We run robotics courses and lend robot sets to schools. The robots stay ours and we pay for every repair, so we want a tracked robot chassis that teachers can keep running.

1. It carries 2 kg, centred low on top, over dry indoor floors and short carpet. Loaded, it turns on the spot and climbs a 10-degree ramp.
2. It drives at 0.35 m/s or more on the level, for one hour on a charge, not counting the payload's own electronics.
3. It fits a storage box 375 mm long, 265 mm wide and 145 mm high, and weighs at most 2 kg without payload.
4. Between the tracks it clears 12 mm, for cables and door sills.
5. On top, at least 110 x 145 mm is free for boards and brackets on M3 screws, and for one standard servo (case up to 41 x 20.5 mm, screws at 48 x 10 mm).
6. It runs on the packs that our charging cabinets take: 11.1 V, 0.85 Ah, 30 x 58 x 20 mm, with an XT30 plug. A pack is changed without tools.
7. It takes commands by Bluetooth, or over a serial line from a computer that rides on it and draws up to 0.5 A at battery voltage. It measures the travel of each track.
8. A person can stop it by hand from above. It stops by itself within 1 s when commands fail.
9. Worn or bent running parts can be changed singly with hex keys and spanners.
10. We need 2,000 a year, at no more than 150 euros each, ready to run.

We expect to order from a contract maker of small equipment. Such firms have machining, moulding, printing, welding, presses, sheet-metal work and assembly, and buy in castings, extrusions, rubber, electronics and finishing.

# The design

**What the floor asks of the tracks**

1. **Loads.** The pieces add up to about 1.63 kg and the motor leads to about 0.01 kg, so I calculate with 1.64. Loaded, the robot weighs 3.64 x 9.81 = 35.7 N. I assume 15% rolling resistance and a side friction of 0.5.
   - Ramp: 35.7 x sin 10° + 5.4 = 11.6 N for both tracks.
   - Turn on the spot, with 195 mm on the ground and a 198 mm gauge: 0.5 x 35.7 x 195 / (4 x 198) + 2.7 = 7.1 N per track. This is the harder case.

2. **Short ground run, raised ends.** Tracks flat along the whole 375 mm box could put about 325 mm on the ground. Turning would then take 10 N per track, more than the motors below give steadily. So three road wheels per side, 97.5 mm apart, carry the weight. Sprocket and idler stand at 60.5 mm, and a top roller carries the upper run. The axles are fixed: sprung arms would add pivots and springs to wear, for indoor floors at walking pace or less.

3. **Drive at the rear.** Driving forward, a rear sprocket pulls only the short run up from the ground. A front sprocket would pull the track round the rear idler and over the top, loading that idler with two strands. Here that happens only in reverse.

**Motors and sprockets**

4. **Gear motors.** Two 12 V motors with 37 mm spur gearboxes and encoders are rated at 0.18 N m and 200 rpm. End to end they take 2 x 57.1 = 114 mm, inside a hull 136 mm wide. Encoders measure each track.

5. **Thirteen teeth.** At 11.1 V the shaft turns at 185 rpm: 13 x 10 mm x 185 / 60 = 0.40 m/s. Eleven teeth give 0.34 m/s, too slow. Seventeen leave 6.6 N per track, too little to turn. Thirteen give 0.18 / 0.0209 = 8.6 N steadily. The drivers limit each motor to 1.5 A, or 0.49 N m and 23 N.

6. **Sprocket on the motor shaft.** A separate shaft with its own bearings would spare the gearbox, but the price aim decides against it. The track's middle therefore hangs 25 mm beyond the gearbox boss. The hub's hexagon drives the inner disc, so torque doesn't depend on friction there.

**A hull that is repaired plate by plate**

7. **Sheet, not a moulded tub.** A hull mould at perhaps 30,000 euros would cost 15 euros per robot in the first year, a tenth of the price. Two side plates, four cross plates and a deck need no dedicated tool, and a bent one is replaced alone.

8. **2 mm aluminium 5052-H32.** In reverse at the current limit, the idler sees at most 2 x 23.3 = 47 N, 30 mm from the side plate's mid-thickness. Beside the axle's foot, 21.3 mm of height remains after the slot: 47 x 30 / (21.3 x 2² / 6) = 99 MPa, against about 190 MPa yield. Sheet of 1.5 mm would reach 176 MPa. Steel of 1.5 mm would hold, but would bring the roughly 0.5 kg of plates to 1.1 kg and the robot to 2.2 kg.

**Wheels and tracks as wearing parts**

9. **One wheel, ten times.** Two 40 mm discs stand 18 mm apart on three standoffs, each disc with a 5 x 9 x 3 mm flanged bearing. A moulded wheel would have fewer pieces, but one worn rim or bearing seat would scrap the whole wheel. Here one disc is replaced with its bearing.

10. **Axles.** The hexagon foot takes an 8 mm spanner. An M4 screw at 1.5 N m clamps with about 1.5 / (0.2 x 0.004) = 1,900 N. Acting 4 mm from the foot's edge, that resists 7.5 N m; the idler's pull makes 1.4 N m. The journal carries 47 x 11.4 / 12.1 = 44 MPa.

11. **Pinned links.** A rubber belt would be quieter, but one tear scraps it. Each track has 71 nylon links on steel pins. Wear of 0.1 mm at every hinge adds 7 mm. The idler moves 5 mm forward, which takes up about 8 mm of track, and 3 mm back. The whole slot covers more than a 10 mm link, so a longer track is set again with one link less.

**Power, stop and leads**

12. The pack lies low at the front under a strap, with the board 30 mm above the floor plate. It slides rearward into the open belly, so no cover comes off. A pack on the deck would take payload room and raise the weight.

13. A toggle switch stands 8 mm out of the hood and cuts the supply. The controller cuts both motors 0.5 s after commands fail. Resettable fuses protect inlet, motors and the computer's 0.65 A outlet.

14. Two six-core motor leads run in clips along the right side plate, and none crosses a moving joint. The payload's lead rises between hood and deck.

**Making 2,000 a year**

- Hull plates: laser-cut, the deck countersunk for its four screws and the others bent at 2 mm inside radius, anodised. Clinch nuts go into the cross plates afterwards, so screws enter from outside.
- Wheel discs: 40,000 a year, and two more for each spare wheel, pay for a progressive die; bearing seats are reamed to 9.02 mm.
- Sprocket discs: 8,000 a year, laser-cut.
- Hubs and axles: turned from hexagon bar, which supplies the driving and spanner flats. Spacers are turned from bar.
- Links: 284,000 a year, moulded in PA6. Pins: stainless wire, cropped and pointed on a header, then knurled at the blunt end.
- Board: etched and soldered. Battery pad: die-cut foam.
- Bought: gear motors, bearings, standoffs, screws, nuts, washers, battery, strap, switch, connectors and clips.

**Assembly and service**

1. Fit pad, strap, standoffs and board to the floor plate; plug the motor leads into the board.
2. Fit motor and axles to each side plate; screw the side plates to the floor plate.
3. Add tail plate, grille, hood and deck.
4. Build the wheels on their axles, then fit hubs and sprockets.
5. Lay the tracks, press in the last pins and set the idlers.
6. Slide in the battery and plug it in.

Once the track is opened at a pin, a wheel comes off after its axle's end screw, and a motor after its sprocket, hub, plug and four screws.

**Check against the brief**

1. Payload, turning and ramp: met for torque at the assumed friction (7.1 of 8.6 N; 11.6 of 17 N) with the weight spread evenly. If the three road wheels alone carry it, turning takes 0.5 x 35.7 x 65 / 198 + 2.7 = 8.6 N, all the steady force; the motors' heating in long turns must then be worked out. Turning on carpet, where friction may be higher, and the grip of hard nylon on smooth floors are to be tested. With the payload's centre at deck height and 29 mm behind the middle road wheels, the robot tips backward at 34 to 35 degrees; a taller load, or one further back, tips sooner.
2. Speed: 0.40 m/s by calculation at 11.1 V; loaded and near the end of the charge it is lower, and to be tested. If 200 rpm is the unloaded speed, 2.7 N per track leaves 0.36 m/s, and less than the 0.35 asked below 10.7 V. The supplier must state the loaded speed; if it is too low, a faster gearbox is needed and its turning force worked out. Running time: 0.85 Ah / 0.7 A = 1.2 h for the hour asked, which leaves 0.15 A for the brakes (8); to be tested.
3. Size: met, 337 of 375 mm long with the idler fully forward, 237.4 of 265 mm over the hub screws and 125 of 145 mm over the deck. Mass: met by the sum, 1.64 of 2 kg without the brakes; to be weighed with them.
4. Clearance: met, 13.6 mm against 12.
5. Mounting surface: met, 125 x 166 mm against 110 x 145, with the servo opening and 48 holes. Four countersunk M3 screws hold the deck, and their 1.9 mm heads sink into its 2 mm sheet. Raised M4 heads would leave 107 mm between them, 3 mm too little for a board lying flat.
6. Battery: met, as the 30 x 58 x 20 mm pack is changed by hand at its strap and XT30 plug.
7. Commands, supply (0.65 A for the 0.5 asked) and travel measurement: provided; radio range to be tested.
8. Hand stop: met on the level, where the assumed rolling resistance alone stops it in 0.40 / (0.15 x 9.81) = 0.3 s; missed on a ramp. Automatic stop: 0.5 + 0.3 = 0.8 s of 1 s on the level, to be tested. The model has no brake, so the robot may creep on a ramp when switched off. Before release, each motor needs a brake that a spring closes whenever its drive is cut, and the loaded robot must then stand still on a 10-degree ramp in a test. Still to be worked out are the brakes' current and whether they fit into the 22 mm between the motors' rear ends, of which a motor needs 21 mm to come out.
9. Repair: missed in part, as a worn bearing isn't changed singly and the track's pins need a press besides hex keys and spanners. Wheels, axles, sprockets and motors need only hex keys, spanners and fresh threadlocker once the track is open. The track's pressed pins would need a punch, so each lending set needs a small pin press turned by a hex key, which is still to be designed; its grip on the knurled pins is to be tested. A worn bearing is changed with its disc, and an outer one is glued in place. Each set therefore also needs a ready-built spare wheel on its own axle, with both bearings glued in; it isn't in the parts list yet.
10. Price: not costed; quotes for 2,000 a year must show before release whether it keeps to 150 euros. Standard motors, direct drive and an untooled hull serve it; the wheels' 60 screws and 30 standoffs work against it, as will the motors' brakes and each lending set's pin press and spare wheel.

Weak spots: wear of the gearbox bush under the overhung sprocket (its permitted side load must be had from the supplier and set against the track's 23 N), no suspension, and no seals against wet floors.

design.py (build123d, millimetres) builds the pieces and their assembly, and ends with product, the parts list, where each made piece names the folder of its shop programs. Its other words: bodies: what moves as one, the first standing still; joins: how the copies of a body hold; joints: a tree, each at 0 in the pose drawn; flexible: thin and springy; loops: pins that close a linkage; couples: gears, screws, belts and cables; rolls: how it runs on the floor; cables: drawn only; order: each copy with the way it comes from, and how far; show: about six seconds of the product at work; along: threaded on before the wire is fixed; carries: the load of its use; yearly: how many are made in a year; spec: the ratings, loads, sizes and flows of such a product; drives: what moves each axis; tools: tool points with their payload. Part 1 of 2:

FILE: design.py
"""Tracked robot chassis: sheet aluminium hull, two encoder gear motors, ten twin-disc wheels and two link tracks."""

import cmath
import math

from build123d import *

# x runs across to the right, y forward, z up. Places on a side plate are (y, z); a third number is a corner's radius.

# Sheet and screw holes
SHEET = 2
BEND_R = 2  # inside
BEND_OUT = BEND_R + SHEET
M3, M4 = 3, 4
M3_CLEAR, M4_CLEAR, M4_CLOSE = 3.4, 4.5, 4.3
MOUNT_HOLE = 3.2  # holes and slots for what the user adds
NUT_ROOM = 8  # for an M3 nut and its washer

# Side plates
HULL_OUT = 70  # half width
HULL_IN = HULL_OUT - SHEET
HULL_TOP = 123
LEDGE = 19  # the flange that carries the deck
LEDGE_REAR, LEDGE_FRONT, LEDGE_NOSE = -131, 40, 13  # the front end runs back by LEDGE_NOSE through the bend
LEDGE_ROOT = HULL_TOP - BEND_OUT
BELLY = 27.5
SIDE_OUTLINE = [
    (LEDGE_FRONT - LEDGE_NOSE, LEDGE_ROOT, 0), (LEDGE_REAR, LEDGE_ROOT, 0), (-133.5, 117.5, 3), (-133.5, 111, 4.5),
    (-101, 108, 15), (-73, 95, 6), (-96, 83, 15), (-143, 80.5, 2), (-169, 54.5, 8),
    (-82, 12, 12), (-55, BELLY, 3), (-12.5, BELLY, 3), (15, 13, 12), (42.5, BELLY, 3), (81.5, BELLY, 3), (120, 11.5, 10),
    (159.5, 65.5, 8), (136, 71, 6), (113, 92, 3), (51, 92, 6), (19, 116.5, 2),
]
SIDE_WINDOWS = [
    [(-67, 49.5, 4), (-20, 49.5, 4), (-13.5, 67, 4), (-60.5, 67, 4)],
    [(-1, 49.5, 4), (63, 49.5, 4), (69, 67, 4), (4, 67, 4)],
    [(-13, 112, 2), (10, 97, 2), (33, 97, 2), (12, 112, 2)],
]
SPARE_SLOT_AT, SPARE_SLOT = (-7, 80), (33, 6.5)
IDLER_TRAVEL = (-3, 5)  # the idler's slot gives 5 mm of track and takes up 8, more than a link in all
SPARE_RING_AT, SPARE_RING_D = (-41, 97), 33  # six spare mounting holes
SPARE_HOLES = [(-44.5, 106, 7), (-51.5, 104, MOUNT_HOLE), (-141, 58.5, 6.5)]  # y, z, diameter

# Axes
WHEEL_D = 40
KNUCKLE_R = 1.6
GROUSER_H = 3.4  # above the track pins
RUN_R = WHEEL_D / 2 + KNUCKLE_R  # from an axle to the line of the pins
AXLE_Z = RUN_R + GROUSER_H
ROAD_MID_Y, ROAD_STEP = 14, 97.5
SPROCKET_AT, IDLER_AT = (-124.5, 60.5), (142.5, 60.5)
WHEELS = {  # place, and the angle at which its first screw stands
    "rear road wheel": ((ROAD_MID_Y - ROAD_STEP, AXLE_Z), 86),
    "middle road wheel": ((ROAD_MID_Y, AXLE_Z), 85),
    "front road wheel": ((ROAD_MID_Y + ROAD_STEP, AXLE_Z), 80),
    "idler": (IDLER_AT, 35),
    "top roller": ((-38, 95), 52),
}
TRACK_X = 99  # the middle of track, wheels and sprocket
SIDES = {"right": 1, "left": -1}

# Deck
DECK_W, DECK_FRONT = 125, 35
DECK_BOLT_X, DECK_BOLT_Y = 57, (-117.5, 19)
SERVO_Y, SERVO_OPENING, SERVO_SCREWS = -56.5, (41.5, 22), (48, 10)  # standard servo: case up to 41 x 20.5, screws at 48 x 10
DECK_SLOT_AT, DECK_SLOT_L = (23.5, 29), 39
DECK_HOLE_PAIRS = [
    (19, -119), (38, -116), (38, -107.5), (51, -108), (32, -95), (38, -90.5), (51, -91), (56, -83), (34, -83), (34, -75.5), (18.5, -76),
    (37, -49), (38, -28), (55, -14), (33, -13.5), (50, -6), (37, -6.5), (32, -0.5), (36, 10.5), (32, 17.5),
]
DECK_HOLES = [(-18, -27), (31, -25), (43, -25), (-16, 17), (-11, 20), (42, 19), (38, 23), (50, 12)]
PAYLOAD_KG, PAYLOAD_Y = 2, -15  # the full load stands over the tracks' ground run, and tips at 34 degrees

# Cross plates: channels between the side plates, with M3 clinch nuts in both flanges
FLANGE_H, FLANGE_R = 12, 3
CLINCH_H = 7  # from the web's outer face, so that the nuts clear the bend
CLINCH_SHANK, CLINCH_BODY = (4.2, 0.9), (6.3, 1.5)  # diameter and length
LAMP_D, LAMP_X = 13, 51.5
PANEL_W, PANEL_SCREWS = 32, (-6.5, 6.5)  # tail plate and grille
VENT_STEP, VENT_L = 8, (76, 83, 76)
TAIL_AT, TAIL_SLOPE = (-153, 70.5), 45  # the middle of its outer face
GRILLE_AT, GRILLE_SLOPE = (127, 78), 42
GRILLE_BROW, GRILLE_BROW_W, GRILLE_CHIN, GRILLE_CHIN_W = 2.5, 76, 7, 112
HOOD_AT, HOOD_L, HOOD_SCREWS = (80, 93), 66, (-28, 18)
HOOD_NOSE = 7  # its flanges are cut back to clear the grille
HOOD_SLOTS = [(-20, (-32, 32), 48), (14, (-32, 32), 48), (27, (-42, 42), 30), (27, (0,), 38)]  # along, across, length
FLOOR_AT, FLOOR_L, FLOOR_SCREWS = (95, 38.5), 64, (-12, 9)
FLOOR_HOLE_X, FLOOR_HOLE_Y = 49, -7

# Gear motor JGB37-520: 37 mm spur gearbox with six M3 on a 31 mm circle, 12 mm boss and 6 mm D shaft
GEARBOX_D, GEARBOX_L, GEARBOX_OFF, GEARBOX_RING, GEARBOX_THREAD = 37, 24, 7, 31, 3
GEARBOX_PLATE, GEARBOX_SEAM = 2.5, 0.4  # the seams between its sleeve and its two end plates
BOSS_D, BOSS_H, BOSS_PLAY = 12, 6, 0.3
SHAFT_D, SHAFT_L, SHAFT_FLAT, SHAFT_FLAT_L = 6, 21, 5.5, 12
SLIP_FIT = 0.02  # off a shaft that is pushed in by hand
CAN_D, CAN_L, END_CAP_L = 33, 21, 4
ENCODER_D, ENCODER_GAP, PCB = 32, 1.5, 1.6
MAGNET_D, MAGNET_L = 14, 4
MOTOR_SCREW_ANGLES = (60, 120, 240, 300)  # on washers these screws enter 2.5 mm, as more than 3 jams the gears
MOTOR_VOLTS, MOTOR_RPM, MOTOR_RATED, MOTOR_STALL, STALL_AMPS = 12, 200, 0.18, 0.65, 2
GEARBOX_AT = (SPROCKET_AT[0] + GEARBOX_OFF, SPROCKET_AT[1])
ENCODER_BACK = GEARBOX_L + CAN_L + END_CAP_L + ENCODER_GAP + PCB

# Wheels, on MF95 flanged bearings: 5 x 9 x 3, flange 10.2 x 0.6
BEARING_BORE, BEARING_D, BEARING_W, BEARING_RING_D = 5, 9, 3, 6.2
BEARING_FLANGE_D, BEARING_FLANGE = 10.2, 0.6
BEARING_SEAT = 9.02  # reamed for retaining compound
STANDOFF_AF, STANDOFF_THREAD = 4.7, 8  # tapped so deep from each end, but drawn bored through
WHEEL_GAP, WHEEL_SCREW_R = 18, 9
KIDNEY_R, KIDNEY_FROM, KIDNEY_TO, KIDNEY_HEEL = 15.6, 20, 92, (9, 86)  # outer arc between two angles; inner corner (radius, angle)
FLANGE_FLOAT = 0.2  # the inner bearing sits home on its flange; the outer one stands so far off, so that short standoffs don't load the balls
SPACER_D, SPACER_BORE, SPACER_L = 7, 5.1, WHEEL_GAP - 2 * BEARING_FLANGE - FLANGE_FLOAT
SPACER_FROM = TRACK_X - WHEEL_GAP / 2 + BEARING_FLANGE
AXLE_FOOT_AF, AXLE_FOOT_L, AXLE_D = 8, 3, 7  # the hexagon takes an 8 mm spanner, and bridges the idler's slot
AXLE_FACE_D, AXLE_SWING_D = 8.6, 10  # its face inside the corners' chamfer; a circle clear of those corners
COLLAR_D, COLLAR_L = 6, 1  # touches the inner ring only
JOURNAL_D = BEARING_BORE - SLIP_FIT
AXLE_SHOULDER = SPACER_FROM - BEARING_W - HULL_OUT
BEARING_STACK = SPACER_L + 2 * BEARING_W
AXLE_L = AXLE_SHOULDER + BEARING_STACK - 0.2  # short of the stack, so that the end screw clamps it
AXLE_M4, AXLE_M3 = (9.5, 12), (7.5, 9.5)  # depths of thread and of hole
LEAD_IN = 0.3

# Track: y runs from a link's five tight knuckles to its four free ones, z to the tread
PITCH, TRACK_W, LINK_COUNT = 10, 38, 71
PIN_D, PIN_L = 1.5, 37.5
PIN_KNURL_L = 3  # a knurl at the outer end bites into its knuckle; it is drawn plain
PIN_TIGHT, PIN_FREE = 1.48, 1.7
FREE_HOLE_Y = PITCH - (PIN_FREE - PIN_D) / 2  # a taut pin lies on its far wall, one pitch from the pin before
KNUCKLE_PLAY = 0.2
TIGHT_KNUCKLES = [(-2, 2), (6.3, 10.3), (15.4, TRACK_W / 2)]  # from and to x, on both sides
FREE_KNUCKLES = [(a[1] + KNUCKLE_PLAY, b[0] - KNUCKLE_PLAY) for a, b in zip(TIGHT_KNUCKLES, TIGHT_KNUCKLES[1:])]
WEB_FROM, WEB_TO = KNUCKLE_R + KNUCKLE_PLAY, PITCH - KNUCKLE_R - KNUCKLE_PLAY
WEB_T, WEB_UNDER = 1.2, 0.9
WEB_TOP = WEB_T - WEB_UNDER
WINDOW_X, WINDOW_TO = (11.9, TIGHT_KNUCKLES[-1][0]), 6.7  # where the sprocket's teeth enter
GROUSER_L, GROUSER_FROM, GROUSER_DRAFT = 33, 5.8, 2
RIB_T, RIB_H, RIB_SKEW, RIB_X = 0.8, 1.2, 6, (2, 5.4, 9, 11.2)
WING_RIB_X = 16
HORN_X, HORN_ROOT, HORN_TIP, HORN_H = 7.2, (2.8, 4.6), (1.8, 2.4), 5
HORN_HOLLOW, HORN_HOLLOW_DEPTH = (1.4, 2.2), 1.8
LINK_FOLD = (-45, 60)  # a free link folds at least so far outward and inward
GROUND_RUN = 180
TRACK_START = 105  # y of the first pin, at the front of the ground run

# Sprockets
TEETH = 13
PITCH_R = PITCH / 2 / math.sin(math.pi / TEETH)
TIP_R, ROOT_R = 23, 19.2
TOOTH_ROOT, TOOTH_TIP = 4, 1.8
TOOTH_AT = (KNUCKLE_R + WINDOW_TO) / 2  # along its link
SPROCKET_GAP, SPROCKET_SCREW_R, SPROCKET_POSE = 25, 11, -60
FIN_R, FIN_FROM, FIN_TO, FIN_HEEL = 16.4, 22, 73, (10.5, 87)
INDEX_D, INDEX_R, INDEX_ANGLE = 2, 16.5, 120  # lines up the teeth of the two discs
HUB_AF, HUB_PLAY = 14, 0.3  # the hexagon drives the inner disc
HUB_FROM = HULL_IN + BOSS_H + 1
HUB_L = TRACK_X + SPROCKET_GAP / 2 - HUB_FROM
HUB_BORE_L, HUB_SCREW_AT, HUB_M4 = 16, 5.5, (10, 12.5)
HUB_CLOCK = 30  # its flats face the sprocket's screws
LOCK_WASHER_D, LOCK_WASHER_BORE, LOCK_WASHER_T = 7, 4.1, 1.2

# Electrics under the hood
FLOOR_TOP = FLOOR_AT[1] + SHEET
BOARD_X, BOARD_HOLES, BOARD_POST_L = -24, (70, 46), 30  # places on the board count from the middle of its four posts
BOARD_FROM, BOARD_TO, BOARD_R = (-39, -52), (46, 27), 3  # its rear edge, with sockets and aerial, stands out behind the hood
BOARD_Z = FLOOR_TOP + BOARD_POST_L
BATTERY, BATTERY_VOLTS, LIMIT_AMPS = (30, 58, 20), 11.1, 1.5  # each bridge limits its motor's current
BATTERY_X = -22  # it slides out rearward through its slackened strap; no solder pin stands over it or its way
PAD, PAD_T, PAD_R = (BATTERY[0], BATTERY[1] + 4), 2, 2
BATTERY_Z = FLOOR_TOP + PAD_T
STRAP_W, STRAP_T = 20, 1.2
STRAP_SLOT = (3, STRAP_W + 2)
PH_PITCH, PH_SOCKET, PH_PLUG, PH_FLOOR = 2, (13.9, 4.5, 6), (12.8, 3.4, 6.8), 1.5  # JST PH, six ways
PH_SIDE_SOCKET, PH_SIDE_FLOOR, PH_MOUTH = (PH_SOCKET[0], 4.8, 7.6), 3, 6.25  # side entry; the mouth lies so far from the pins
HOST_SOCKET, HOST_PLUG = (9.9, *PH_SIDE_SOCKET[1:]), (8.8, *PH_PLUG[1:])  # JST PH, four ways
XT_PITCH, XT_SOCKET, XT_PLUG, XT_FLOOR, XT_MOUTH = 5, (9.9, 5.2, 9), (8.7, 4, 6), 3, 13.1  # XT30, side entry
XT_GRIP, XT_LUG_Y, XT_LUGS = (10.2, 5.2, 10), -10, (11, 2, 1)  # the plug's grip with its sleeves; the socket's solder lugs
PLUG_GRIP = 0.04
MOTOR_SOCKETS_AT = {"right": (BOARD_TO[0] - PH_MOUTH, -5), "left": (BOARD_TO[0] - PH_MOUTH, 11)}  # they face right
BATTERY_SOCKET_AT, HOST_SOCKET_AT = (37, BOARD_FROM[1] + XT_MOUTH), (-26, BOARD_FROM[1] + PH_MOUTH)  # they face the open belly
SWITCH_Y, LEVER_HOLE = HOOD_AT[0] + HOOD_SLOTS[0][0], 9  # the lever stands out of the hood, between its rear slots
SWITCH_AT = (-BOARD_X, SWITCH_Y - FLOOR_AT[0])
PH_PINS, HOST_PINS, XT_PINS = (PH_PITCH, 6, 0.75), (PH_PITCH, 4, 0.75), (XT_PITCH, 2, 1.9)  # pitch, count, hole in the board
SOLDER_PIN_L, SOLDER_PLAY = 3.4, 0.2
LEAD_D, WIRE_D = 3.2, 1.6
CLIP_BASE, CLIP_T, CLIP_EYE, CLIP_W = (14, 12), 1.2, (4, 8), 5
CLIP_Y, CLIP_Z = (-55, 35), 42.5

# Miniature toggle switch, standing on the board
SWITCH_CASE = (7.9, 13.2, 9.7)  # the lever swings along y
SWITCH_BUSH_D, SWITCH_BUSH_H = 6, 9
SWITCH_PIVOT = SWITCH_CASE[2] + 6.9
SWITCH_BALL_D, SWITCH_NECK_D, SWITCH_TIP_D, SWITCH_REACH, SWITCH_TILT = 4.3, 2, 3, 11.1, 12.5
SWITCH_PINS = (4.7, 3, 1.6)

# Screws: head diameter, head height, key
CAP_HEADS = {M3: (5.5, 3, 2.5), M4: (7, 4, 3)}
BUTTON_HEAD, BUTTON_FLANGE, BUTTON_L = (5.2, 1.65, 2), (6.9, 0.7), 6  # ISO 7380-2: the flange covers the bearing's inner ring, and clears its shield
SUNK_HEAD, SUNK_L = (6.72, 1.86, 2), 10  # ISO 10642, M3: flush with the deck, so that a board lies flat
NUT_AF, NUT_H, NUT_COLLAR = 5.5, 2.4, (5.2, 1.5)
WASHERS = {M3: (7, 3.2, 0.5), M4: (9, 4.3, 0.8)}  # outside, bore, thickness
SET_SCREW_L = 5

UP = (Align.CENTER, Align.CENTER, Align.MIN)
DOWN = (Align.CENTER, Align.CENTER, Align.MAX)


def polar(radius, angle):
    return radius * math.cos(math.radians(angle)), radius * math.sin(math.radians(angle))


def rounded(corners):
    """An outline through (u, v, radius) corners."""
    with BuildSketch(mode=Mode.PRIVATE) as outline:
        with BuildLine():
            Polyline(*[corner[:2] for corner in corners], close=True)
        make_face()
        for u, v, radius in corners:
            if radius:
                fillet(outline.vertices().sort_by_distance((u, v, 0))[0], radius)
    return outline.sketch


def swept_window(radius, start, end, heel, radii):
    """A wheel's window: an arc between two angles, closed over a heel nearer the hub."""
    corners = [polar(radius, start), polar(radius, end), polar(*heel)]
    with BuildSketch(mode=Mode.PRIVATE) as window:
        with BuildLine():
            RadiusArc(corners[0], corners[1], -radius)
            Polyline(corners[1], corners[2], corners[0])
        make_face()
        for corner, corner_r in zip(corners, radii):
            fillet(window.vertices().sort_by_distance((*corner, 0))[0], corner_r)
    return window.sketch


# ---------------------------------------------------------------- places

def across(side, x, at, turn=0, inward=False):
    """A place x from the middle on that side; z points outward or inward, x stands at the angle turn."""
    return Plane((side * x, *at), x_dir=(0, *polar(1, turn)), z_dir=(-side if inward else side, 0, 0)).location


def beside(at, radius, angle):
    step = polar(radius, angle)
    return at[0] + step[0], at[1] + step[1]


def cross_place(at, inward):
    """A cross plate: its web's outer face at (y, z), its flanges pointing at the angle inward, its y forward or up."""
    flanges = polar(1, inward)
    return Plane((0, *at), x_dir=(math.copysign(1, flanges[1]), 0, 0), z_dir=(0, *flanges)).location


CROSS_PLATES = {
    "floor": (cross_place(FLOOR_AT, 90), FLOOR_SCREWS),
    "tail": (cross_place(TAIL_AT, TAIL_SLOPE - 90), PANEL_SCREWS),
    "grille": (cross_place(GRILLE_AT, -GRILLE_SLOPE - 90), PANEL_SCREWS),
    "hood": (cross_place(HOOD_AT, -90), HOOD_SCREWS),
}
HULL_SCREWS = [tuple((place * Pos(0, along, CLINCH_H)).position)[1:] for place, screws in CROSS_PLATES.values() for along in screws]
MOTOR_SCREWS = [beside(GEARBOX_AT, GEARBOX_RING / 2, angle) for angle in MOTOR_SCREW_ANGLES]
DECK_BOLTS = [(side * DECK_BOLT_X, y) for side in SIDES.values() for y in DECK_BOLT_Y]
LEDGE_MOUNTS = [(HULL_OUT - abs(x), y) for x, y in DECK_HOLE_PAIRS + DECK_HOLES if HULL_OUT - abs(x) < LEDGE + NUT_ROOM / 2]
BOARD_POSTS = [(i * BOARD_HOLES[0] / 2, j * BOARD_HOLES[1] / 2) for i in (-1, 1) for j in (-1, 1)]


def heading(pin, wheel, turn):
    """The way of the link that leaves a pin (y + iz) for that wheel, going round it left (1) or right (-1)."""
    reach, road = complex(*wheel) - pin, wheel[1] == AXLE_Z
    far, radius = abs(reach), PITCH_R if wheel == SPROCKET_AT else math.hypot(RUN_R, PITCH / 2)
    if road:  # the rail lies on the wheel
        off = math.asin(min(1, RUN_R / far))
    elif far**2 - radius**2 > PITCH**2:
        off = math.asin(radius / far)
    else:  # the link is a chord of the pins' circle
        off = math.acos((far**2 + PITCH**2 - radius**2) / (2 * PITCH * far))
    return cmath.rect(1, cmath.phase(reach) - turn * off)


def taut_run(start, wheels, turn):
    """Pins from the ground run round the wheels, until the track heads for the last of them."""
    pins = [start]
    for wheel, following in zip(wheels, wheels[1:]):
        while turn * cmath.phase(heading(pins[-1], following, turn) / heading(pins[-1], wheel, turn)) > 0:
            pins.append(pins[-1] + PITCH * heading(pins[-1], wheel, turn))
    return pins


def lay_track(travel=0):
    """Each link's first pin and its way, rearward along the ground and forward over the top, when the track has run on by travel."""
    rear, _, front, idler, top = (at for at, _ in WHEELS.values())
    start = complex(TRACK_START - travel, GROUSER_H)
    pins, ahead = taut_run(start, [rear, SPROCKET_AT, top, idler], -1), taut_run(start, [front, idler, top], 1)
    while True:  # the slack hangs between top roller and idler, and lays further links on them
        span, count = ahead[-1] - pins[-1], LINK_COUNT + 2 - len(pins) - len(ahead)
        fold = math.sqrt(24 * (1 - abs(span) / (count * PITCH)) / (count**2 - 1))
        droop, on_top, on_idler = fold * (count - 1) / 2, heading(pins[-1], top, -1), heading(ahead[-1], idler, 1)
        if cmath.phase(span / on_top) < droop:
            pins.append(pins[-1] + PITCH * on_top)
        elif cmath.phase(-on_idler / span) < droop:
            ahead.append(ahead[-1] + PITCH * on_idler)
        else:
            break
    for k in range(count - 1):
        pins.append(pins[-1] + cmath.rect(PITCH, cmath.phase(span) + fold * (k - (count - 1) / 2)))
    pins += ahead[:0:-1]
    return [(pin, (following - pin) / abs(following - pin)) for pin, following in zip(pins, pins[1:] + pins[:1])]


def sprocket_turn(links, near):
    """The angle of the tooth that stands nearest that angle, when the teeth are in the track's windows."""
    pin, way = min(links, key=lambda link: link[0].real)
    tooth, step = math.degrees(cmath.phase(pin + TOOTH_AT * way - complex(*SPROCKET_AT))), 360 / TEETH
    return tooth + step * round((near - tooth) / step)


def folds(links):
    """The angle by which each link is folded inward against the one before."""
    return [math.degrees(cmath.phase(before / way)) for (_, before), (_, way) in zip(links, links[1:])]


LINKS = lay_track()
PINS = [pin for pin, _ in LINKS]
SPROCKET_TURN = sprocket_turn(LINKS, SPROCKET_POSE)


def link_place(side, pin, way):
    return Plane((side * TRACK_X, pin.real, pin.imag), x_dir=(1, 0, 0), z_dir=(0, -way.imag, way.real)).location


# ---------------------------------------------------------------- hull

def make_side_plate_left():
    """Lies on its outer face, x forward and y up; the ledge rises in z."""
    bend_axis = Axis((0, LEDGE_ROOT, BEND_OUT), (1, 0, 0))
    with BuildPart() as plate:
        with BuildSketch():
            add(rounded(SIDE_OUTLINE))
            for window in SIDE_WINDOWS:
                add(rounded(window), mode=Mode.SUBTRACT)
            with Locations(SPARE_SLOT_AT):
                SlotOverall(*SPARE_SLOT, rotation=90, mode=Mode.SUBTRACT)
            with Locations(*HULL_SCREWS, *MOTOR_SCREWS):
                Circle(M3_CLEAR / 2, mode=Mode.SUBTRACT)
            with Locations(*[at for at, _ in WHEELS.values() if at != IDLER_AT]):
                Circle(M4_CLEAR / 2, mode=Mode.SUBTRACT)
            with Locations(beside(IDLER_AT, sum(IDLER_TRAVEL) / 2, 0)):
                SlotCenterToCenter(IDLER_TRAVEL[1] - IDLER_TRAVEL[0], M4_CLOSE, mode=Mode.SUBTRACT)
            with Locations(SPROCKET_AT):
                Circle((BOSS_D + BOSS_PLAY) / 2, mode=Mode.SUBTRACT)
            with Locations(SPARE_RING_AT), PolarLocations(SPARE_RING_D / 2, 6):
                Circle(MOUNT_HOLE / 2, mode=Mode.SUBTRACT)
            for y, z, d in SPARE_HOLES:
                with Locations((y, z)):
                    Circle(d / 2, mode=Mode.SUBTRACT)
        extrude(amount=SHEET)
        with BuildSketch(Plane.XZ.offset(-LEDGE_ROOT)):  # the bend
            with Locations((LEDGE_REAR, 0)):
                Rectangle(LEDGE_FRONT - LEDGE_REAR, SHEET, align=Align.MIN)
        revolve(axis=bend_axis, revolution_arc=90)
        for share in (0, 0.25, 0.5, 0.75, 1):  # its slanting front end
            with BuildSketch(Plane(bend_axis.position, x_dir=(1, 0, 0), z_dir=(0, *polar(1, 90 * share)))):
                with Locations((LEDGE_FRONT - LEDGE_NOSE * (1 - share), BEND_R / 2)):
                    Rectangle(2 * LEDGE_NOSE, 2 * SHEET, align=Align.MIN)
        loft(mode=Mode.SUBTRACT)
        with BuildSketch(Plane.XZ.offset(-HULL_TOP)):  # the ledge
            add(rounded([(LEDGE_REAR, BEND_OUT, 0), (LEDGE_FRONT, BEND_OUT, 0), (LEDGE_FRONT, LEDGE, SHEET), (LEDGE_REAR, LEDGE, SHEET)]))
            with Locations(*[(y, HULL_OUT - DECK_BOLT_X) for y in DECK_BOLT_Y]):
                Circle(M3_CLEAR / 2, mode=Mode.SUBTRACT)
            for inset, y in LEDGE_MOUNTS:  # under the deck's outer holes: a hole where the nut seats on the ledge, else a notch for it
                with Locations((y, inset)):
                    Circle((M3_CLEAR if inset + NUT_ROOM / 2 <= LEDGE else NUT_ROOM) / 2, mode=Mode.SUBTRACT)
        extrude(amount=SHEET)
    return plate.part


def make_side_plate_right():
    left = make_side_plate_left()
    with BuildPart() as plate:
        add(mirror(left, about=Plane.YZ, mode=Mode.PRIVATE))
    return plate.part


def make_deck():
    with BuildPart() as deck:
        with BuildSketch():
            with Locations((0, (LEDGE_REAR + DECK_FRONT) / 2)):
                RectangleRounded(DECK_W, DECK_FRONT - LEDGE_REAR, 1.5)
            with Locations(*DECK_BOLTS):
                Circle(M3_CLEAR / 2, mode=Mode.SUBTRACT)
            with Locations(*[(side * x, y) for x, y in DECK_HOLE_PAIRS for side in SIDES.values()], *DECK_HOLES):
                Circle(MOUNT_HOLE / 2, mode=Mode.SUBTRACT)
            with Locations((0, SERVO_Y)):
                RectangleRounded(*SERVO_OPENING, 1, mode=Mode.SUBTRACT)
                with GridLocations(0, SERVO_SCREWS[1], 1, 2):
                    SlotCenterToCenter(SERVO_SCREWS[0], M4, mode=Mode.SUBTRACT)
            with Locations((0, DECK_SLOT_AT[1])), GridLocations(2 * DECK_SLOT_AT[0], 0, 2, 1):
                SlotOverall(DECK_SLOT_L, MOUNT_HOLE, mode=Mode.SUBTRACT)
        extrude(amount=SHEET)
        with Locations(*[(*at, SHEET) for at in DECK_BOLTS]):  # countersinks
            Cone(M3 / 2, SUNK_HEAD[0] / 2, SUNK_HEAD[1], align=DOWN, mode=Mode.SUBTRACT)
    return deck.part


WEB_HALF = HULL_IN - BEND_OUT


def channel(web, length, screws, nose=0):
    """A cross plate: the web on z = 0, bent up at both ends into flanges, whose front corners may be cut back by nose."""
    half = length / 2
    with BuildPart() as plate:
        with BuildSketch(Plane.YZ.offset(WEB_HALF)):
            Rectangle(length, SHEET, align=(Align.CENTER, Align.MIN))
        revolve(axis=Axis((WEB_HALF, 0, BEND_OUT), (0, -1, 0)), revolution_arc=90)
        with BuildSketch(Plane.YZ.offset(HULL_IN)):
            add(rounded([(-half, BEND_OUT, 0), (half, BEND_OUT, 0), (half - nose, FLANGE_H, FLANGE_R), (-half, FLANGE_H, FLANGE_R)]))
        extrude(amount=-SHEET)
        with Locations(Plane.YZ.offset(HULL_IN)), Locations(*[(along, CLINCH_H) for along in screws]):
            Hole(CLINCH_SHANK[0] / 2, depth=SHEET + 1)
        mirror(about=Plane.YZ)
        extrude(web, amount=SHEET, dir=(0, 0, 1))
    return plate.part


def panel_web(outline):
    """The web of tail plate and grille, with two lamp holes and three vents."""
    with BuildSketch() as web:
        add(rounded(outline))
        with GridLocations(2 * LAMP_X, 0, 2, 1):
            Circle(LAMP_D / 2, mode=Mode.SUBTRACT)
        for row, length in enumerate(VENT_L):
            with Locations((0, (row - 1) * VENT_STEP)):
                RectangleRounded(length, MOUNT_HOLE, 1, mode=Mode.SUBTRACT)
    return web.sketch


def make_tail_plate():
    half = PANEL_W / 2
    web = panel_web([(-WEB_HALF, -half, 0), (WEB_HALF, -half, 0), (WEB_HALF, half, 0), (-WEB_HALF, half, 0)])
    return channel(web, PANEL_W, PANEL_SCREWS)


def make_grille():
    half = PANEL_W / 2
    right = [
        (GRILLE_BROW_W / 2, -half - GRILLE_BROW, 2), (GRILLE_BROW_W / 2 + 2 * GRILLE_BROW, -half, 2),
        (WEB_HALF, -half, 0), (WEB_HALF, half, 0), (GRILLE_CHIN_W / 2, half, 5),
    ]
    web = panel_web([*right, (0, half + GRILLE_CHIN, 20), *[(-x, y, r) for x, y, r in reversed(right)]])
    return channel(web, PANEL_W, PANEL_SCREWS)


def make_hood():
    with BuildSketch() as web:
        Rectangle(2 * WEB_HALF, HOOD_L)
        for y, places, length in HOOD_SLOTS:
            with Locations(*[(x, y) for x in places]):
                SlotOverall(length, MOUNT_HOLE, mode=Mode.SUBTRACT)
        with Locations((0, SWITCH_Y - HOOD_AT[0])):  # for the power switch's lever
            Circle(LEVER_HOLE / 2, mode=Mode.SUBTRACT)
    return channel(web.sketch, HOOD_L, HOOD_SCREWS, nose=HOOD_NOSE)


def make_floor_plate():
    with BuildSketch() as web:
        Rectangle(2 * WEB_HALF, FLOOR_L)
        with Locations((0, FLOOR_HOLE_Y)), GridLocations(2 * FLOOR_HOLE_X, 0, 2, 1):
            Circle(LAMP_D / 2, mode=Mode.SUBTRACT)
        with Locations((BOARD_X, 0)), Locations(*BOARD_POSTS):  # board holes
            Circle(M3_CLEAR / 2, mode=Mode.SUBTRACT)
        with Locations((BATTERY_X, 0)), GridLocations(BATTERY[0] + STRAP_T, 0, 2, 1):  # strap slots
            RectangleRounded(*STRAP_SLOT, 1, mode=Mode.SUBTRACT)
    return channel(web.sketch, FLOOR_L, FLOOR_SCREWS)


# ---------------------------------------------------------------- wheels

def make_wheel_disc():
    window = swept_window(KIDNEY_R, KIDNEY_FROM, KIDNEY_TO, KIDNEY_HEEL, (1.2, 2.6, 2.6))
    with BuildPart() as disc:
        with BuildSketch():
            Circle(WHEEL_D / 2)
            Circle(BEARING_SEAT / 2, mode=Mode.SUBTRACT)  # seat of the MF95 bearing
            with PolarLocations(WHEEL_SCREW_R, 3):
                Circle(MOUNT_HOLE / 2, mode=Mode.SUBTRACT)
            with PolarLocations(0, 3):
                add(window, mode=Mode.SUBTRACT)
        extrude(amount=SHEET)
        chamfer(disc.edges().filter_by(GeomType.CIRCLE).filter_by(lambda edge: math.isclose(edge.radius, BEARING_SEAT / 2)), LEAD_IN)
    return disc.part


def drilled(d, depth):
    """The room of a blind hole from z = 0 down, with the drill's point."""
    with BuildPart(mode=Mode.PRIVATE) as hole:
        Cylinder(d / 2, depth, align=DOWN)
        with Locations((0, 0, -depth)):
            Cone(0, d / 2, d / 2 / math.tan(math.radians(59)), align=DOWN)
    return hole.part


def tapped(d, pitch, depths):
    """The room of a blind thread from z = 0 down."""
    with BuildPart(mode=Mode.PRIVATE) as hole:
        Cylinder(d / 2, depths[0], align=DOWN)
        add(drilled(d - pitch, depths[1]))
    return hole.part


AXLE_PROFILE = [  # (radius, z) from the foot to the tip
    (AXLE_FACE_D / 2, 0), (AXLE_SWING_D / 2, (AXLE_SWING_D - AXLE_FACE_D) / 2), (AXLE_SWING_D / 2, AXLE_FOOT_L - 1), (AXLE_D / 2, AXLE_FOOT_L + 0.5),
    (AXLE_D / 2, AXLE_SHOULDER - COLLAR_L - 0.5), (COLLAR_D / 2, AXLE_SHOULDER - COLLAR_L), (COLLAR_D / 2, AXLE_SHOULDER),
    (JOURNAL_D / 2, AXLE_SHOULDER), (JOURNAL_D / 2, AXLE_L - LEAD_IN), (JOURNAL_D / 2 - LEAD_IN, AXLE_L),
]


def make_axle():
    """Turned from hexagon bar, whose flats stay on the foot, across y."""
    foot_thread, tip_thread = tapped(M4, 0.7, AXLE_M4), tapped(M3, 0.5, AXLE_M3)
    with BuildPart() as axle:
        with BuildSketch():
            RegularPolygon(AXLE_FOOT_AF / 2, 6, major_radius=False)
        extrude(amount=AXLE_L)
        with BuildSketch(Plane.XZ):
            Polygon((0, 0), *AXLE_PROFILE, (0, AXLE_L), align=None)
        revolve(axis=Axis.Z, mode=Mode.INTERSECT)
        with Locations(Rot(180, 0, 0)):
            add(foot_thread, mode=Mode.SUBTRACT)
        with Locations((0, 0, AXLE_L)):
            add(tip_thread, mode=Mode.SUBTRACT)
    return axle.part


def make_spacer():
    with BuildPart() as spacer:
        Cylinder(SPACER_D / 2, SPACER_L, align=UP)
        chamfer(spacer.edges().filter_by(GeomType.CIRCLE), (SPACER_D - BEARING_RING_D) / 2)  # its ends touch the inner rings only
        Cylinder(SPACER_BORE / 2, SPACER_L, align=UP, mode=Mode.SUBTRACT)
    return spacer.part


# ---------------------------------------------------------------- sprockets

def sprocket_outline():
    """A toothed disc without its centre hole; one tooth and one screw lie on x."""
    window = swept_window(FIN_R, FIN_FROM, FIN_TO, FIN_HEEL, (0.8, 1, 0.8))
    foot = math.sqrt(ROOT_R**2 - (TOOTH_ROOT / 2) ** 2)
    tooth = rounded([(foot, -TOOTH_ROOT / 2, 0), (TIP_R, -TOOTH_TIP / 2, 0.8), (TIP_R, TOOTH_TIP / 2, 0.8), (foot, TOOTH_ROOT / 2, 0)])
    with BuildSketch() as disc:
        Circle(ROOT_R)
        with PolarLocations(0, TEETH):
            add(tooth)
        fillet(disc.vertices().filter_by(lambda corner: math.isclose(math.hypot(corner.X, corner.Y), ROOT_R, abs_tol=0.01)), 1)
        with PolarLocations(SPROCKET_SCREW_R, 3):
            Circle(MOUNT_HOLE / 2, mode=Mode.SUBTRACT)
        with PolarLocations(0, 3):
            add(window, mode=Mode.SUBTRACT)
        with Locations(polar(INDEX_R, INDEX_ANGLE)):
            Circle(INDEX_D / 2, mode=Mode.SUBTRACT)
    return disc.sketch


def make_sprocket_outer():
    outline = sprocket_outline()
    with BuildPart() as disc:
        with BuildSketch():
            add(outline)
            Circle(M4_CLOSE / 2, mode=Mode.SUBTRACT)
        extrude(amount=SHEET)
    return disc.part


def make_sprocket_inner():
    outline = sprocket_outline()
    with BuildPart() as disc:
        with BuildSketch():
            add(outline)
            RegularPolygon((HUB_AF + HUB_PLAY) / 2, 6, major_radius=False, rotation=HUB_CLOCK, mode=Mode.SUBTRACT)
        extrude(amount=SHEET)
    return disc.part


def make_hub():
    """Hexagon bar with flats across y; the bore for the 6 mm D shaft opens at z = 0."""
    bore, thread = drilled(SHAFT_D, HUB_BORE_L), tapped(M4, 0.7, HUB_M4)
    with BuildPart() as hub:
        with BuildSketch():
            RegularPolygon(HUB_AF / 2, 6, major_radius=False)
        extrude(amount=HUB_L)
        with BuildSketch(Plane.XZ):  # turned lead-ins on the corners
            Polygon((0, 0), (HUB_AF / 2, 0), (HUB_AF / 2 + 2, 2), (HUB_AF / 2 + 2, HUB_L - 2), (HUB_AF / 2, HUB_L), (0, HUB_L), align=None)
        revolve(axis=Axis.Z, mode=Mode.INTERSECT)
        with Locations(Rot(180, 0, 0)):
            add(bore, mode=Mode.SUBTRACT)
        Cone(SHAFT_D / 2 + LEAD_IN, SHAFT_D / 2, LEAD_IN, align=UP, mode=Mode.SUBTRACT)
        with Locations((0, 0, HUB_L)):
            add(thread, mode=Mode.SUBTRACT)
        with Locations(Location((0, 0, HUB_SCREW_AT), (-90, 0, 0))):  # set screw
            Cylinder(M4 / 2, HUB_AF, align=UP, mode=Mode.SUBTRACT)
    return hub.part


# ---------------------------------------------------------------- track

def make_track_link():
    """The pins lie along x at y = 0 and y = PITCH, in the mould's parting z = 0."""
    with BuildPart() as link:
        with Locations((0, WEB_FROM, -WEB_UNDER)):
            Box(TRACK_W, WEB_TO - WEB_FROM, WEB_T, align=(Align.CENTER, Align.MIN, Align.MIN))
        for knuckles, y, toward in ((TIGHT_KNUCKLES, 0, WEB_FROM), (FREE_KNUCKLES, PITCH, WEB_TO)):
            for start, end in knuckles:
                with BuildSketch(Plane.YZ.offset(start)):
                    with Locations((y, 0)):
                        Circle(KNUCKLE_R)
                    with Locations(((y + toward) / 2, -WEB_UNDER)):
                        Rectangle(abs(toward - y), WEB_UNDER + RIB_H, align=(Align.CENTER, Align.MIN))
                extrude(amount=end - start)
        with Locations((HORN_X, WEB_FROM, -KNUCKLE_R)):  # the wheel's rail, level with the knuckles
            Box(WINDOW_X[0] - HORN_X, WEB_TO - WEB_FROM, KNUCKLE_R - WEB_UNDER, align=Align.MIN)
        with Locations((WINDOW_X[0], 0, 0)):  # tooth window
            Box(WINDOW_X[1] - WINDOW_X[0], WINDOW_TO, PITCH, align=(Align.MIN, Align.MIN, Align.CENTER), mode=Mode.SUBTRACT)
        for length, start in ((GROUSER_L, WINDOW_TO), (2 * WINDOW_X[0], GROUSER_FROM)):  # grouser, slimmer at the windows
            with BuildSketch(Plane.XY.offset(WEB_TOP)):
                with Locations((0, start)):
                    Rectangle(length, WEB_TO - start, align=(Align.CENTER, Align.MIN))
            extrude(amount=GROUSER_H - WEB_TOP, taper=GROUSER_DRAFT)
        for k, x in enumerate(RIB_X):  # ribs, which climb the grouser
            skew, toe, top = RIB_SKEW * (-1) ** k, WEB_FROM + RIB_T / 4 - GROUSER_FROM, GROUSER_H - RIB_T / 2
            with BuildSketch(Plane((x, GROUSER_FROM, 0), x_dir=(*polar(1, 90 + skew), 0), z_dir=(*polar(1, skew), 0))):
                Polygon((toe, 0), (RIB_T / 2, 0), (RIB_T / 2, top), (-RIB_T / 2, top), (-1.5 * RIB_T, RIB_H), (toe, RIB_H), align=None)
            extrude(amount=RIB_T / 2, both=True)
        with Locations((WING_RIB_X, WEB_FROM, 0)):
            Box(RIB_T, WINDOW_TO + RIB_T / 2 - WEB_FROM, RIB_H, align=(Align.CENTER, Align.MIN, Align.MIN))
        for drop, size in ((WEB_UNDER, HORN_ROOT), (WEB_UNDER + HORN_H, HORN_TIP)):  # guide horn
            with BuildSketch(Plane.XY.offset(-drop)):
                with Locations((HORN_X, PITCH / 2)):
                    Rectangle(*size)
        loft()
        with BuildSketch(Plane.XY.offset(WEB_TOP)):
            with Locations((HORN_X, GROUSER_FROM)):
                Rectangle(*HORN_HOLLOW, align=(Align.CENTER, Align.MAX))
        extrude(amount=-HORN_HOLLOW_DEPTH, mode=Mode.SUBTRACT)
        split(bisect_by=Plane.YZ)
        mirror(about=Plane.YZ)
        for y, d in ((0, PIN_TIGHT), (FREE_HOLE_Y, PIN_FREE)):
            with Locations((0, y, 0)):
                Cylinder(d / 2, 2 * TRACK_W, rotation=(0, 90, 0), mode=Mode.SUBTRACT)
    return link.part


PIN_PROFILE = [(0, -PIN_L), (PIN_D / 2 - LEAD_IN, -PIN_L), (PIN_D / 2, LEAD_IN - PIN_L), (PIN_D / 2, 0), (0, 0)]


def make_track_pin():
    with BuildPart() as pin:
        with BuildSketch(Plane.XZ):
            Polygon(*PIN_PROFILE, align=None)
        revolve(axis=Axis.Z)
    return pin.part


# ---------------------------------------------------------------- electrics

def make_driver_board():
    rows = [
        *[(Location(at, 90), PH_PINS) for at in MOTOR_SOCKETS_AT.values()], (Location(HOST_SOCKET_AT), HOST_PINS), (Location(SWITCH_AT, 90), SWITCH_PINS),
        (Location(BATTERY_SOCKET_AT), XT_PINS), (Location(BATTERY_SOCKET_AT) * Pos(0, XT_LUG_Y), XT_LUGS),
    ]
    with BuildPart() as board:
        with BuildSketch():
            with Locations(BOARD_FROM):
                RectangleRounded(BOARD_TO[0] - BOARD_FROM[0], BOARD_TO[1] - BOARD_FROM[1], BOARD_R, align=Align.MIN)
            with Locations(*BOARD_POSTS):
                Circle(MOUNT_HOLE / 2, mode=Mode.SUBTRACT)
            for place, (pitch, count, hole) in rows:
                with Locations(place), GridLocations(pitch, 0, count, 1):
                    Circle(hole / 2, mode=Mode.SUBTRACT)
        extrude(amount=PCB)
    return board.part


def make_battery():
    with BuildPart() as battery:
        Box(*BATTERY, align=UP)
        fillet(battery.edges().filter_by(Axis.Y), 2)
    return battery.part


def make_battery_pad():
    with BuildPart() as pad:
        with BuildSketch():
            RectangleRounded(*PAD, PAD_R)
        extrude(amount=PAD_T)
    return pad.part


def make_strap():
    """Closed round the battery and through the floor plate; z = 0 is the floor plate's top."""
    width, height = BATTERY[0], BATTERY[2] + PAD_T + SHEET
    with BuildPart() as strap:
        with BuildSketch(Plane.XZ):
            with Locations((0, height / 2 - SHEET)):
                RectangleRounded(width + 2 * STRAP_T, height + 2 * STRAP_T, STRAP_T + 0.5)
                RectangleRounded(width, height, 0.5, mode=Mode.SUBTRACT)
        extrude(amount=STRAP_W / 2, both=True)
    return strap.part


def make_socket(outside, plug, floor):
    """A shrouded board socket with its keyway, standing on z = 0."""
    with BuildPart() as socket:
        Box(*outside, align=UP)
        with Locations((0, 0, floor)):
            Box(*plug, align=UP, mode=Mode.SUBTRACT)
            Box(plug[0] / 3, outside[1], plug[2], align=(Align.CENTER, Align.MIN, Align.MIN), mode=Mode.SUBTRACT)
    return socket.part


def side_entry(outside, mouth):
    """Lays a standing socket on the board: its keyway up, its mouth toward -y."""
    return Location((0, outside[2] - mouth, outside[1] / 2), (90, 0, 0))


def make_side_socket(outside, plug, floor, mouth, pins):
    """A side-entry socket on z = 0, with its row of solder pins along x."""
    body, (pitch, count, hole) = make_socket(outside, plug, floor), pins
    with BuildPart() as socket:
        with Locations(side_entry(outside, mouth)):
            add(body)
        with GridLocations(pitch, 0, count, 1):
            Cylinder((hole - SOLDER_PLAY) / 2, SOLDER_PIN_L, align=DOWN)
    return socket.part


def make_battery_socket():
    """XT30: its two pins leave the back and turn down into the board, and a lug on each side takes the plug's pull."""
    body, (pitch, count, hole), (lug_pitch, lugs, lug_hole) = make_socket(XT_SOCKET, XT_PLUG, XT_FLOOR), XT_PINS, XT_LUGS
    pin_r, axis_z = (hole - SOLDER_PLAY) / 2, XT_SOCKET[1] / 2
    with BuildPart() as socket:
        with Locations(side_entry(XT_SOCKET, XT_MOUTH)):
            add(body)
        with Locations((0, 0, axis_z)), GridLocations(pitch, 0, count, 1):
            Cylinder(pin_r, axis_z + SOLDER_PIN_L, align=DOWN)
            with Locations((0, pin_r, 0)):
                Box(2 * pin_r, XT_MOUTH - XT_SOCKET[2] + pin_r, 2 * pin_r, align=(Align.CENTER, Align.MAX, Align.CENTER))
        with Locations((0, XT_LUG_Y, 0)), GridLocations(lug_pitch, 0, lugs, 1):
            Cylinder(lug_hole, axis_z, align=UP)
            Cylinder((lug_hole - SOLDER_PLAY) / 2, SOLDER_PIN_L, align=DOWN)
    return socket.part


def make_plug(size):
    with BuildPart() as plug:
        Box(size[0] + PLUG_GRIP, size[1] + PLUG_GRIP, size[2], align=UP)
        Box(size[0] / 3 - 0.2, size[1] / 2 + 0.5, size[2], align=(Align.CENTER, Align.MIN, Align.MIN))  # key
    return plug.part


def make_battery_plug():
    nose = make_plug(XT_PLUG)
    with BuildPart() as plug:
        with Locations((0, 0, XT_PLUG[2])):
            Box(*XT_GRIP, align=UP)
        fillet(plug.edges().filter_by(Axis.Z), 1)
        add(nose)
    return plug.part


def make_switch_body():
    pitch, count, hole = SWITCH_PINS
    with BuildPart() as body:
        Box(*SWITCH_CASE, align=UP)
        Cylinder(SWITCH_BUSH_D / 2, SWITCH_CASE[2] + SWITCH_BUSH_H, align=UP)
        chamfer(body.edges().group_by(Axis.Z)[-1], LEAD_IN)
        with Locations((0, 0, SWITCH_PIVOT - SWITCH_BALL_D / 2 - 0.05)):
            Cylinder(SWITCH_BALL_D / 2 + 0.05, SWITCH_BUSH_H, align=UP, mode=Mode.SUBTRACT)
        with GridLocations(0, pitch, 1, count):
            Cylinder((hole - SOLDER_PLAY) / 2, SOLDER_PIN_L, align=DOWN)
    return body.part


def make_switch_lever():
    """The bat, upright on its pivot."""
    with BuildPart() as lever:
        Sphere(SWITCH_BALL_D / 2)
        Cone(SWITCH_NECK_D / 2, SWITCH_TIP_D / 2, SWITCH_REACH + SWITCH_TIP_D / 2, align=UP)
        fillet(lever.edges().group_by(Axis.Z)[-1], SWITCH_TIP_D / 3)
    return lever.part


def make_cable_clip():
    """Its adhesive base on z = 0; the leads pass along x."""
    with BuildPart() as clip:
        Box(*CLIP_BASE, CLIP_T, align=UP)
        with BuildSketch(Plane.YZ):
            with Locations((0, CLIP_T + CLIP_EYE[0] / 2)):
                RectangleRounded(CLIP_EYE[1] + 2 * CLIP_T, CLIP_EYE[0] + 2 * CLIP_T, 2)
                RectangleRounded(CLIP_EYE[1], CLIP_EYE[0], 1, mode=Mode.SUBTRACT)
        extrude(amount=CLIP_W / 2, both=True)
    return clip.part


# ---------------------------------------------------------------- bought parts

MOTOR_THREADS = [beside((0, -GEARBOX_OFF), GEARBOX_RING / 2, 30 + 60 * k) for k in range(6)]
ENCODER_SOCKET = Location((0, -GEARBOX_OFF - ENCODER_D / 2 + PH_SOCKET[2], -ENCODER_BACK - PH_SOCKET[1] / 2), (90, 0, 0))


def make_gear_motor():
    """Gearbox and motor can, without their insides: the face on z = 0, the shaft on z, the gearbox's middle toward -y."""
    with BuildPart() as motor:
        with Locations((0, -GEARBOX_OFF, 0)):
            Cylinder(GEARBOX_D / 2, GEARBOX_L, align=DOWN)
        chamfer(motor.edges().filter_by(GeomType.CIRCLE), 0.5)
        with BuildSketch(*[Plane((0, -GEARBOX_OFF, -depth)) for depth in (GEARBOX_PLATE, GEARBOX_L - GEARBOX_PLATE)]):
            Circle(GEARBOX_D / 2 + 1)
            Circle(GEARBOX_D / 2 - GEARBOX_SEAM, mode=Mode.SUBTRACT)
        extrude(amount=GEARBOX_SEAM / 2, both=True, mode=Mode.SUBTRACT)
        with Locations((0, -GEARBOX_OFF, -GEARBOX_L)):
            Cylinder(CAN_D / 2, CAN_L, align=DOWN)
        with Locations(*MOTOR_THREADS):
            Hole(M3 / 2, depth=GEARBOX_THREAD + 1)
        Cylinder(BOSS_D / 2, BOSS_H, align=UP)
        Cylinder(SHAFT_D / 2 + 0.03, 2 * BOSS_H, mode=Mode.SUBTRACT)
    return motor.part


def make_motor_end():
    """The brush cap with its rear bearing, and the magnet disc behind the encoder board."""
    with BuildPart() as end:
        with Locations((0, -GEARBOX_OFF, -GEARBOX_L - CAN_L)):
            Cylinder(CAN_D / 2, END_CAP_L, align=DOWN)
            Cylinder(4, ENCODER_BACK - GEARBOX_L - CAN_L + 1, align=DOWN)
        with Locations((0, -GEARBOX_OFF, -ENCODER_BACK - 1)):
            Cylinder(MAGNET_D / 2, MAGNET_L, align=DOWN)
    return end.part


def make_encoder():
    """Round board with two Hall sensors, the motor's terminals and a JST PH socket that faces -y."""
    socket = make_socket(PH_SOCKET, PH_PLUG, PH_FLOOR)
    with BuildPart() as encoder:
        with Locations((0, -GEARBOX_OFF, -ENCODER_BACK)):
            Cylinder(ENCODER_D / 2, PCB, align=UP)
            Cylinder(4, PCB, align=UP, mode=Mode.SUBTRACT)
            with PolarLocations(MAGNET_D / 2 + 1.5, 2, start_angle=45, angular_range=180):
                Box(1.5, 4, 5, align=DOWN)
            with PolarLocations(11.5, 2):
                Box(1, 3, 2 * (PCB + ENCODER_GAP))
        with Locations(ENCODER_SOCKET):
            add(socket)
    return encoder.part


def make_motor_shaft():
    with BuildPart() as shaft:
        with Locations((0, 0, SHAFT_L)):
            Cylinder((SHAFT_D - SLIP_FIT) / 2, SHAFT_L + BOSS_H - 0.1, align=DOWN)
        chamfer(shaft.edges().group_by(Axis.Z)[-1], 0.5)
        with Locations((0, SHAFT_FLAT - SHAFT_D / 2, SHAFT_L)):
            Box(SHAFT_D, SHAFT_D, SHAFT_FLAT_L, align=(Align.CENTER, Align.MIN, Align.MAX), mode=Mode.SUBTRACT)
    return shaft.part


def make_bearing_outer():
    with BuildPart() as ring:
        Cylinder(BEARING_D / 2, BEARING_W, align=UP)
        Cylinder(BEARING_FLANGE_D / 2, BEARING_FLANGE, align=UP)
        Cylinder(BEARING_RING_D / 2 + 0.05, BEARING_W, align=UP, mode=Mode.SUBTRACT)
        with Locations((0, 0, 0), (0, 0, BEARING_W)):  # the shields lie back
            Cylinder(BEARING_D / 2 - 0.6, 0.5, mode=Mode.SUBTRACT)
    return ring.part


def make_bearing_inner():
    with BuildPart() as ring:
        Cylinder(BEARING_RING_D / 2, BEARING_W, align=UP)
        Cylinder(BEARING_BORE / 2, BEARING_W, align=UP, mode=Mode.SUBTRACT)
    return ring.part

def make_standoff(length):
    with BuildPart() as standoff:
        with BuildSketch():
            RegularPolygon(STANDOFF_AF / 2, 6, major_radius=False, rotation=30)
            Circle(M3 / 2, mode=Mode.SUBTRACT)
        extrude(amount=length)
    return standoff.part


def hex_socket(key, top, depth):
    with BuildPart(mode=Mode.PRIVATE) as socket:
        with BuildSketch(Plane.XY.offset(top)):
            RegularPolygon(key / 2, 6, major_radius=False)
        extrude(amount=-depth)
    return socket.part


def make_cap_screw(d, length):
    head_d, head_h, key = CAP_HEADS[d]
    socket = hex_socket(key, head_h, 0.55 * head_h)
    with BuildPart() as screw:
        Cylinder(head_d / 2, head_h, align=UP)
        Cylinder(d / 2, length, align=DOWN)
        ends = screw.edges().filter_by(GeomType.CIRCLE).sort_by(Axis.Z)
        chamfer([ends[0], ends[-1]], d / 10)
        add(socket, mode=Mode.SUBTRACT)
    return screw.part


def make_button_screw():
    (head_d, head_h, key), (flange_d, flange_t) = BUTTON_HEAD, BUTTON_FLANGE
    socket = hex_socket(key, head_h, 1.1)
    with BuildPart() as screw:
        with BuildSketch(Plane.XZ):
            with BuildLine():
                Polyline((1.3, head_h), (0, head_h), (0, -BUTTON_L), (M3 / 2, -BUTTON_L), (M3 / 2, 0), (head_d / 2, 0), (head_d / 2, flange_t))
                RadiusArc((head_d / 2, flange_t), (1.3, head_h), -3.5)
            make_face()
        revolve(axis=Axis.Z)
        Cylinder(flange_d / 2, flange_t, align=UP)
        add(socket, mode=Mode.SUBTRACT)
    return screw.part


def make_sunk_screw():
    """Its flat top lies on z = 0."""
    head_d, head_h, key = SUNK_HEAD
    socket = hex_socket(key, 0, 1.1)
    with BuildPart() as screw:
        with BuildSketch(Plane.XZ):
            Polygon((0, -SUNK_L), (M3 / 2 - LEAD_IN, -SUNK_L), (M3 / 2, LEAD_IN - SUNK_L), (M3 / 2, -head_h), (head_d / 2, 0), (0, 0), align=None)
        revolve(axis=Axis.Z)
        add(socket, mode=Mode.SUBTRACT)
    return screw.part


def make_set_screw():
    socket = hex_socket(2, 0, 2)
    with BuildPart() as screw:
        Cylinder(M4 / 2, SET_SCREW_L, align=DOWN)
        chamfer(screw.edges().group_by(Axis.Z)[0], 0.5)
        add(socket, mode=Mode.SUBTRACT)
    return screw.part


def make_lock_nut():
    with BuildPart() as nut:
        with BuildSketch():
            RegularPolygon(NUT_AF / 2, 6, major_radius=False, rotation=30)
        extrude(amount=NUT_H)
        with Locations((0, 0, NUT_H)):
            Cylinder(NUT_COLLAR[0] / 2, NUT_COLLAR[1], align=UP)
        chamfer(nut.edges().group_by(Axis.Z)[-1], 0.5)
        Hole(M3 / 2)
    return nut.part


def make_clinch_nut():
    with BuildPart() as nut:
        Cylinder(CLINCH_BODY[0] / 2, CLINCH_BODY[1], align=UP)
        Cylinder(CLINCH_SHANK[0] / 2, CLINCH_SHANK[1], align=DOWN)
        Hole(M3 / 2)
    return nut.part


def make_washer(d):
    outside, bore, thickness = WASHERS[d]
    with BuildPart() as washer:
        Cylinder(outside / 2, thickness, align=UP)
        Hole(bore / 2)
    return washer.part


def make_lock_washer():
    with BuildPart() as washer:
        Cylinder(LOCK_WASHER_D / 2, LOCK_WASHER_T, align=UP)
        Cylinder(LOCK_WASHER_BORE / 2, LOCK_WASHER_T, align=UP, mode=Mode.SUBTRACT)
        Box(LOCK_WASHER_D, 0.25, LOCK_WASHER_T, align=(Align.MIN, Align.CENTER, Align.MIN), mode=Mode.SUBTRACT)
    return washer.part


# ---------------------------------------------------------------- assembly

BOTH = list(SIDES.values())
ALL_WHEELS = [(side, at, turn) for side in BOTH for at, turn in WHEELS.values()]
THIRDS = (0, 120, 240)
BOARD_PLACE = Pos(BOARD_X, FLOOR_AT[0], BOARD_Z)
BOARD_TOP = BOARD_PLACE * Pos(0, 0, PCB)
MOTOR_PLACES = [across(side, HULL_IN, SPROCKET_AT, 90 * side) for side in BOTH]
HUB_PLACES = [across(side, HUB_FROM, SPROCKET_AT, SPROCKET_TURN + HUB_CLOCK) for side in BOTH]
SOCKET_PLACES = [BOARD_TOP * Location(at, 90) for at in MOTOR_SOCKETS_AT.values()]
BATTERY_SOCKET_PLACE = BOARD_TOP * Pos(*BATTERY_SOCKET_AT)
BATTERY_PLUG_PLACE = BATTERY_SOCKET_PLACE * side_entry(XT_SOCKET, XT_MOUTH) * Pos(0, 0, XT_FLOOR)
LEVER_PLACE = BOARD_TOP * Location((*SWITCH_AT, SWITCH_PIVOT), (SWITCH_TILT, 0, 0))  # switched on, leaning rearward
PLUG_PLACES = [
    *[motor * ENCODER_SOCKET * Pos(0, 0, PH_FLOOR) for motor in MOTOR_PLACES],
    *[socket * side_entry(PH_SIDE_SOCKET, PH_MOUTH) * Pos(0, 0, PH_SIDE_FLOOR) for socket in SOCKET_PLACES],
]


def twin_screws(side, at, turn, gap, radius):
    """The six screws of a wheel or sprocket: three from inside, then three from outside."""
    return [across(side, TRACK_X + way * (gap / 2 + SHEET), beside(at, radius, turn + third), inward=way < 0) for way in (-1, 1) for third in THIRDS]


def twin_standoffs(side, at, turn, gap, radius):
    return [across(side, TRACK_X - gap / 2, beside(at, radius, turn + third), turn + third) for third in THIRDS]


def twin_bearings(side, at):
    """The inner and the outer bearing, flanges between the discs."""
    return [across(side, SPACER_FROM, at, inward=True), across(side, SPACER_FROM + SPACER_L, at)]


if __name__ == "__main__":
    wheel_disc, axle, spacer, hub = make_wheel_disc(), make_axle(), make_spacer(), make_hub()
    sprocket_inner, sprocket_outer = make_sprocket_inner(), make_sprocket_outer()
    link, track_pin = make_track_link(), make_track_pin()
    motor, motor_end, encoder, shaft = make_gear_motor(), make_motor_end(), make_encoder(), make_motor_shaft()
    outer_ring, inner_ring = make_bearing_outer(), make_bearing_inner()
    short_standoff, long_standoff, board_standoff = make_standoff(WHEEL_GAP), make_standoff(SPROCKET_GAP), make_standoff(BOARD_POST_L)
    m3x5, m3x6, m3x8, m4x10 = make_cap_screw(M3, 5), make_cap_screw(M3, 6), make_cap_screw(M3, 8), make_cap_screw(M4, 10)
    button_screw, set_screw, nut, lock_washer = make_button_screw(), make_set_screw(), make_lock_nut(), make_lock_washer()
    sunk_screw, clinch_nut, m3_washer, m4_washer = make_sunk_screw(), make_clinch_nut(), make_washer(M3), make_washer(M4)
    motor_socket, motor_plug, clip = make_side_socket(PH_SIDE_SOCKET, PH_PLUG, PH_SIDE_FLOOR, PH_MOUTH, PH_PINS), make_plug(PH_PLUG), make_cable_clip()
    sprocket_face = TRACK_X + SPROCKET_GAP / 2 + SHEET
    assembly = Compound(children=[
        across(1, HULL_OUT, (0, 0), 180, inward=True) * make_side_plate_right(),  # Right side plate-1
        across(-1, HULL_OUT, (0, 0), inward=True) * make_side_plate_left(),  # Left side plate-1
        CROSS_PLATES["floor"][0] * make_floor_plate(),  # Floor plate-1
        CROSS_PLATES["tail"][0] * make_tail_plate(),  # Tail plate-1
        CROSS_PLATES["grille"][0] * make_grille(),  # Grille-1
        CROSS_PLATES["hood"][0] * make_hood(),  # Hood-1
        Location((0, 0, HULL_TOP)) * make_deck(),  # Deck-1
        *[across(side, HULL_OUT, at) * m3x6 for side in BOTH for at in HULL_SCREWS],  # Hull screw
        *[across(side, HULL_IN - SHEET, at, inward=True) * clinch_nut for side in BOTH for at in HULL_SCREWS],  # Clinch nut
        *[Location((*at, HULL_TOP + SHEET)) * sunk_screw for at in DECK_BOLTS],  # Deck screw
        *[Location((*at, HULL_TOP - SHEET), (180, 0, 0)) * nut for at in DECK_BOLTS],  # Deck nut
        *[place * motor for place in MOTOR_PLACES],  # Gear motor
        *[place * motor_end for place in MOTOR_PLACES],  # Motor end cap
        *[place * encoder for place in MOTOR_PLACES],  # Encoder
        *[place * Pos(0, 0, HULL_IN - HUB_FROM) * shaft for place in HUB_PLACES],  # Motor shaft
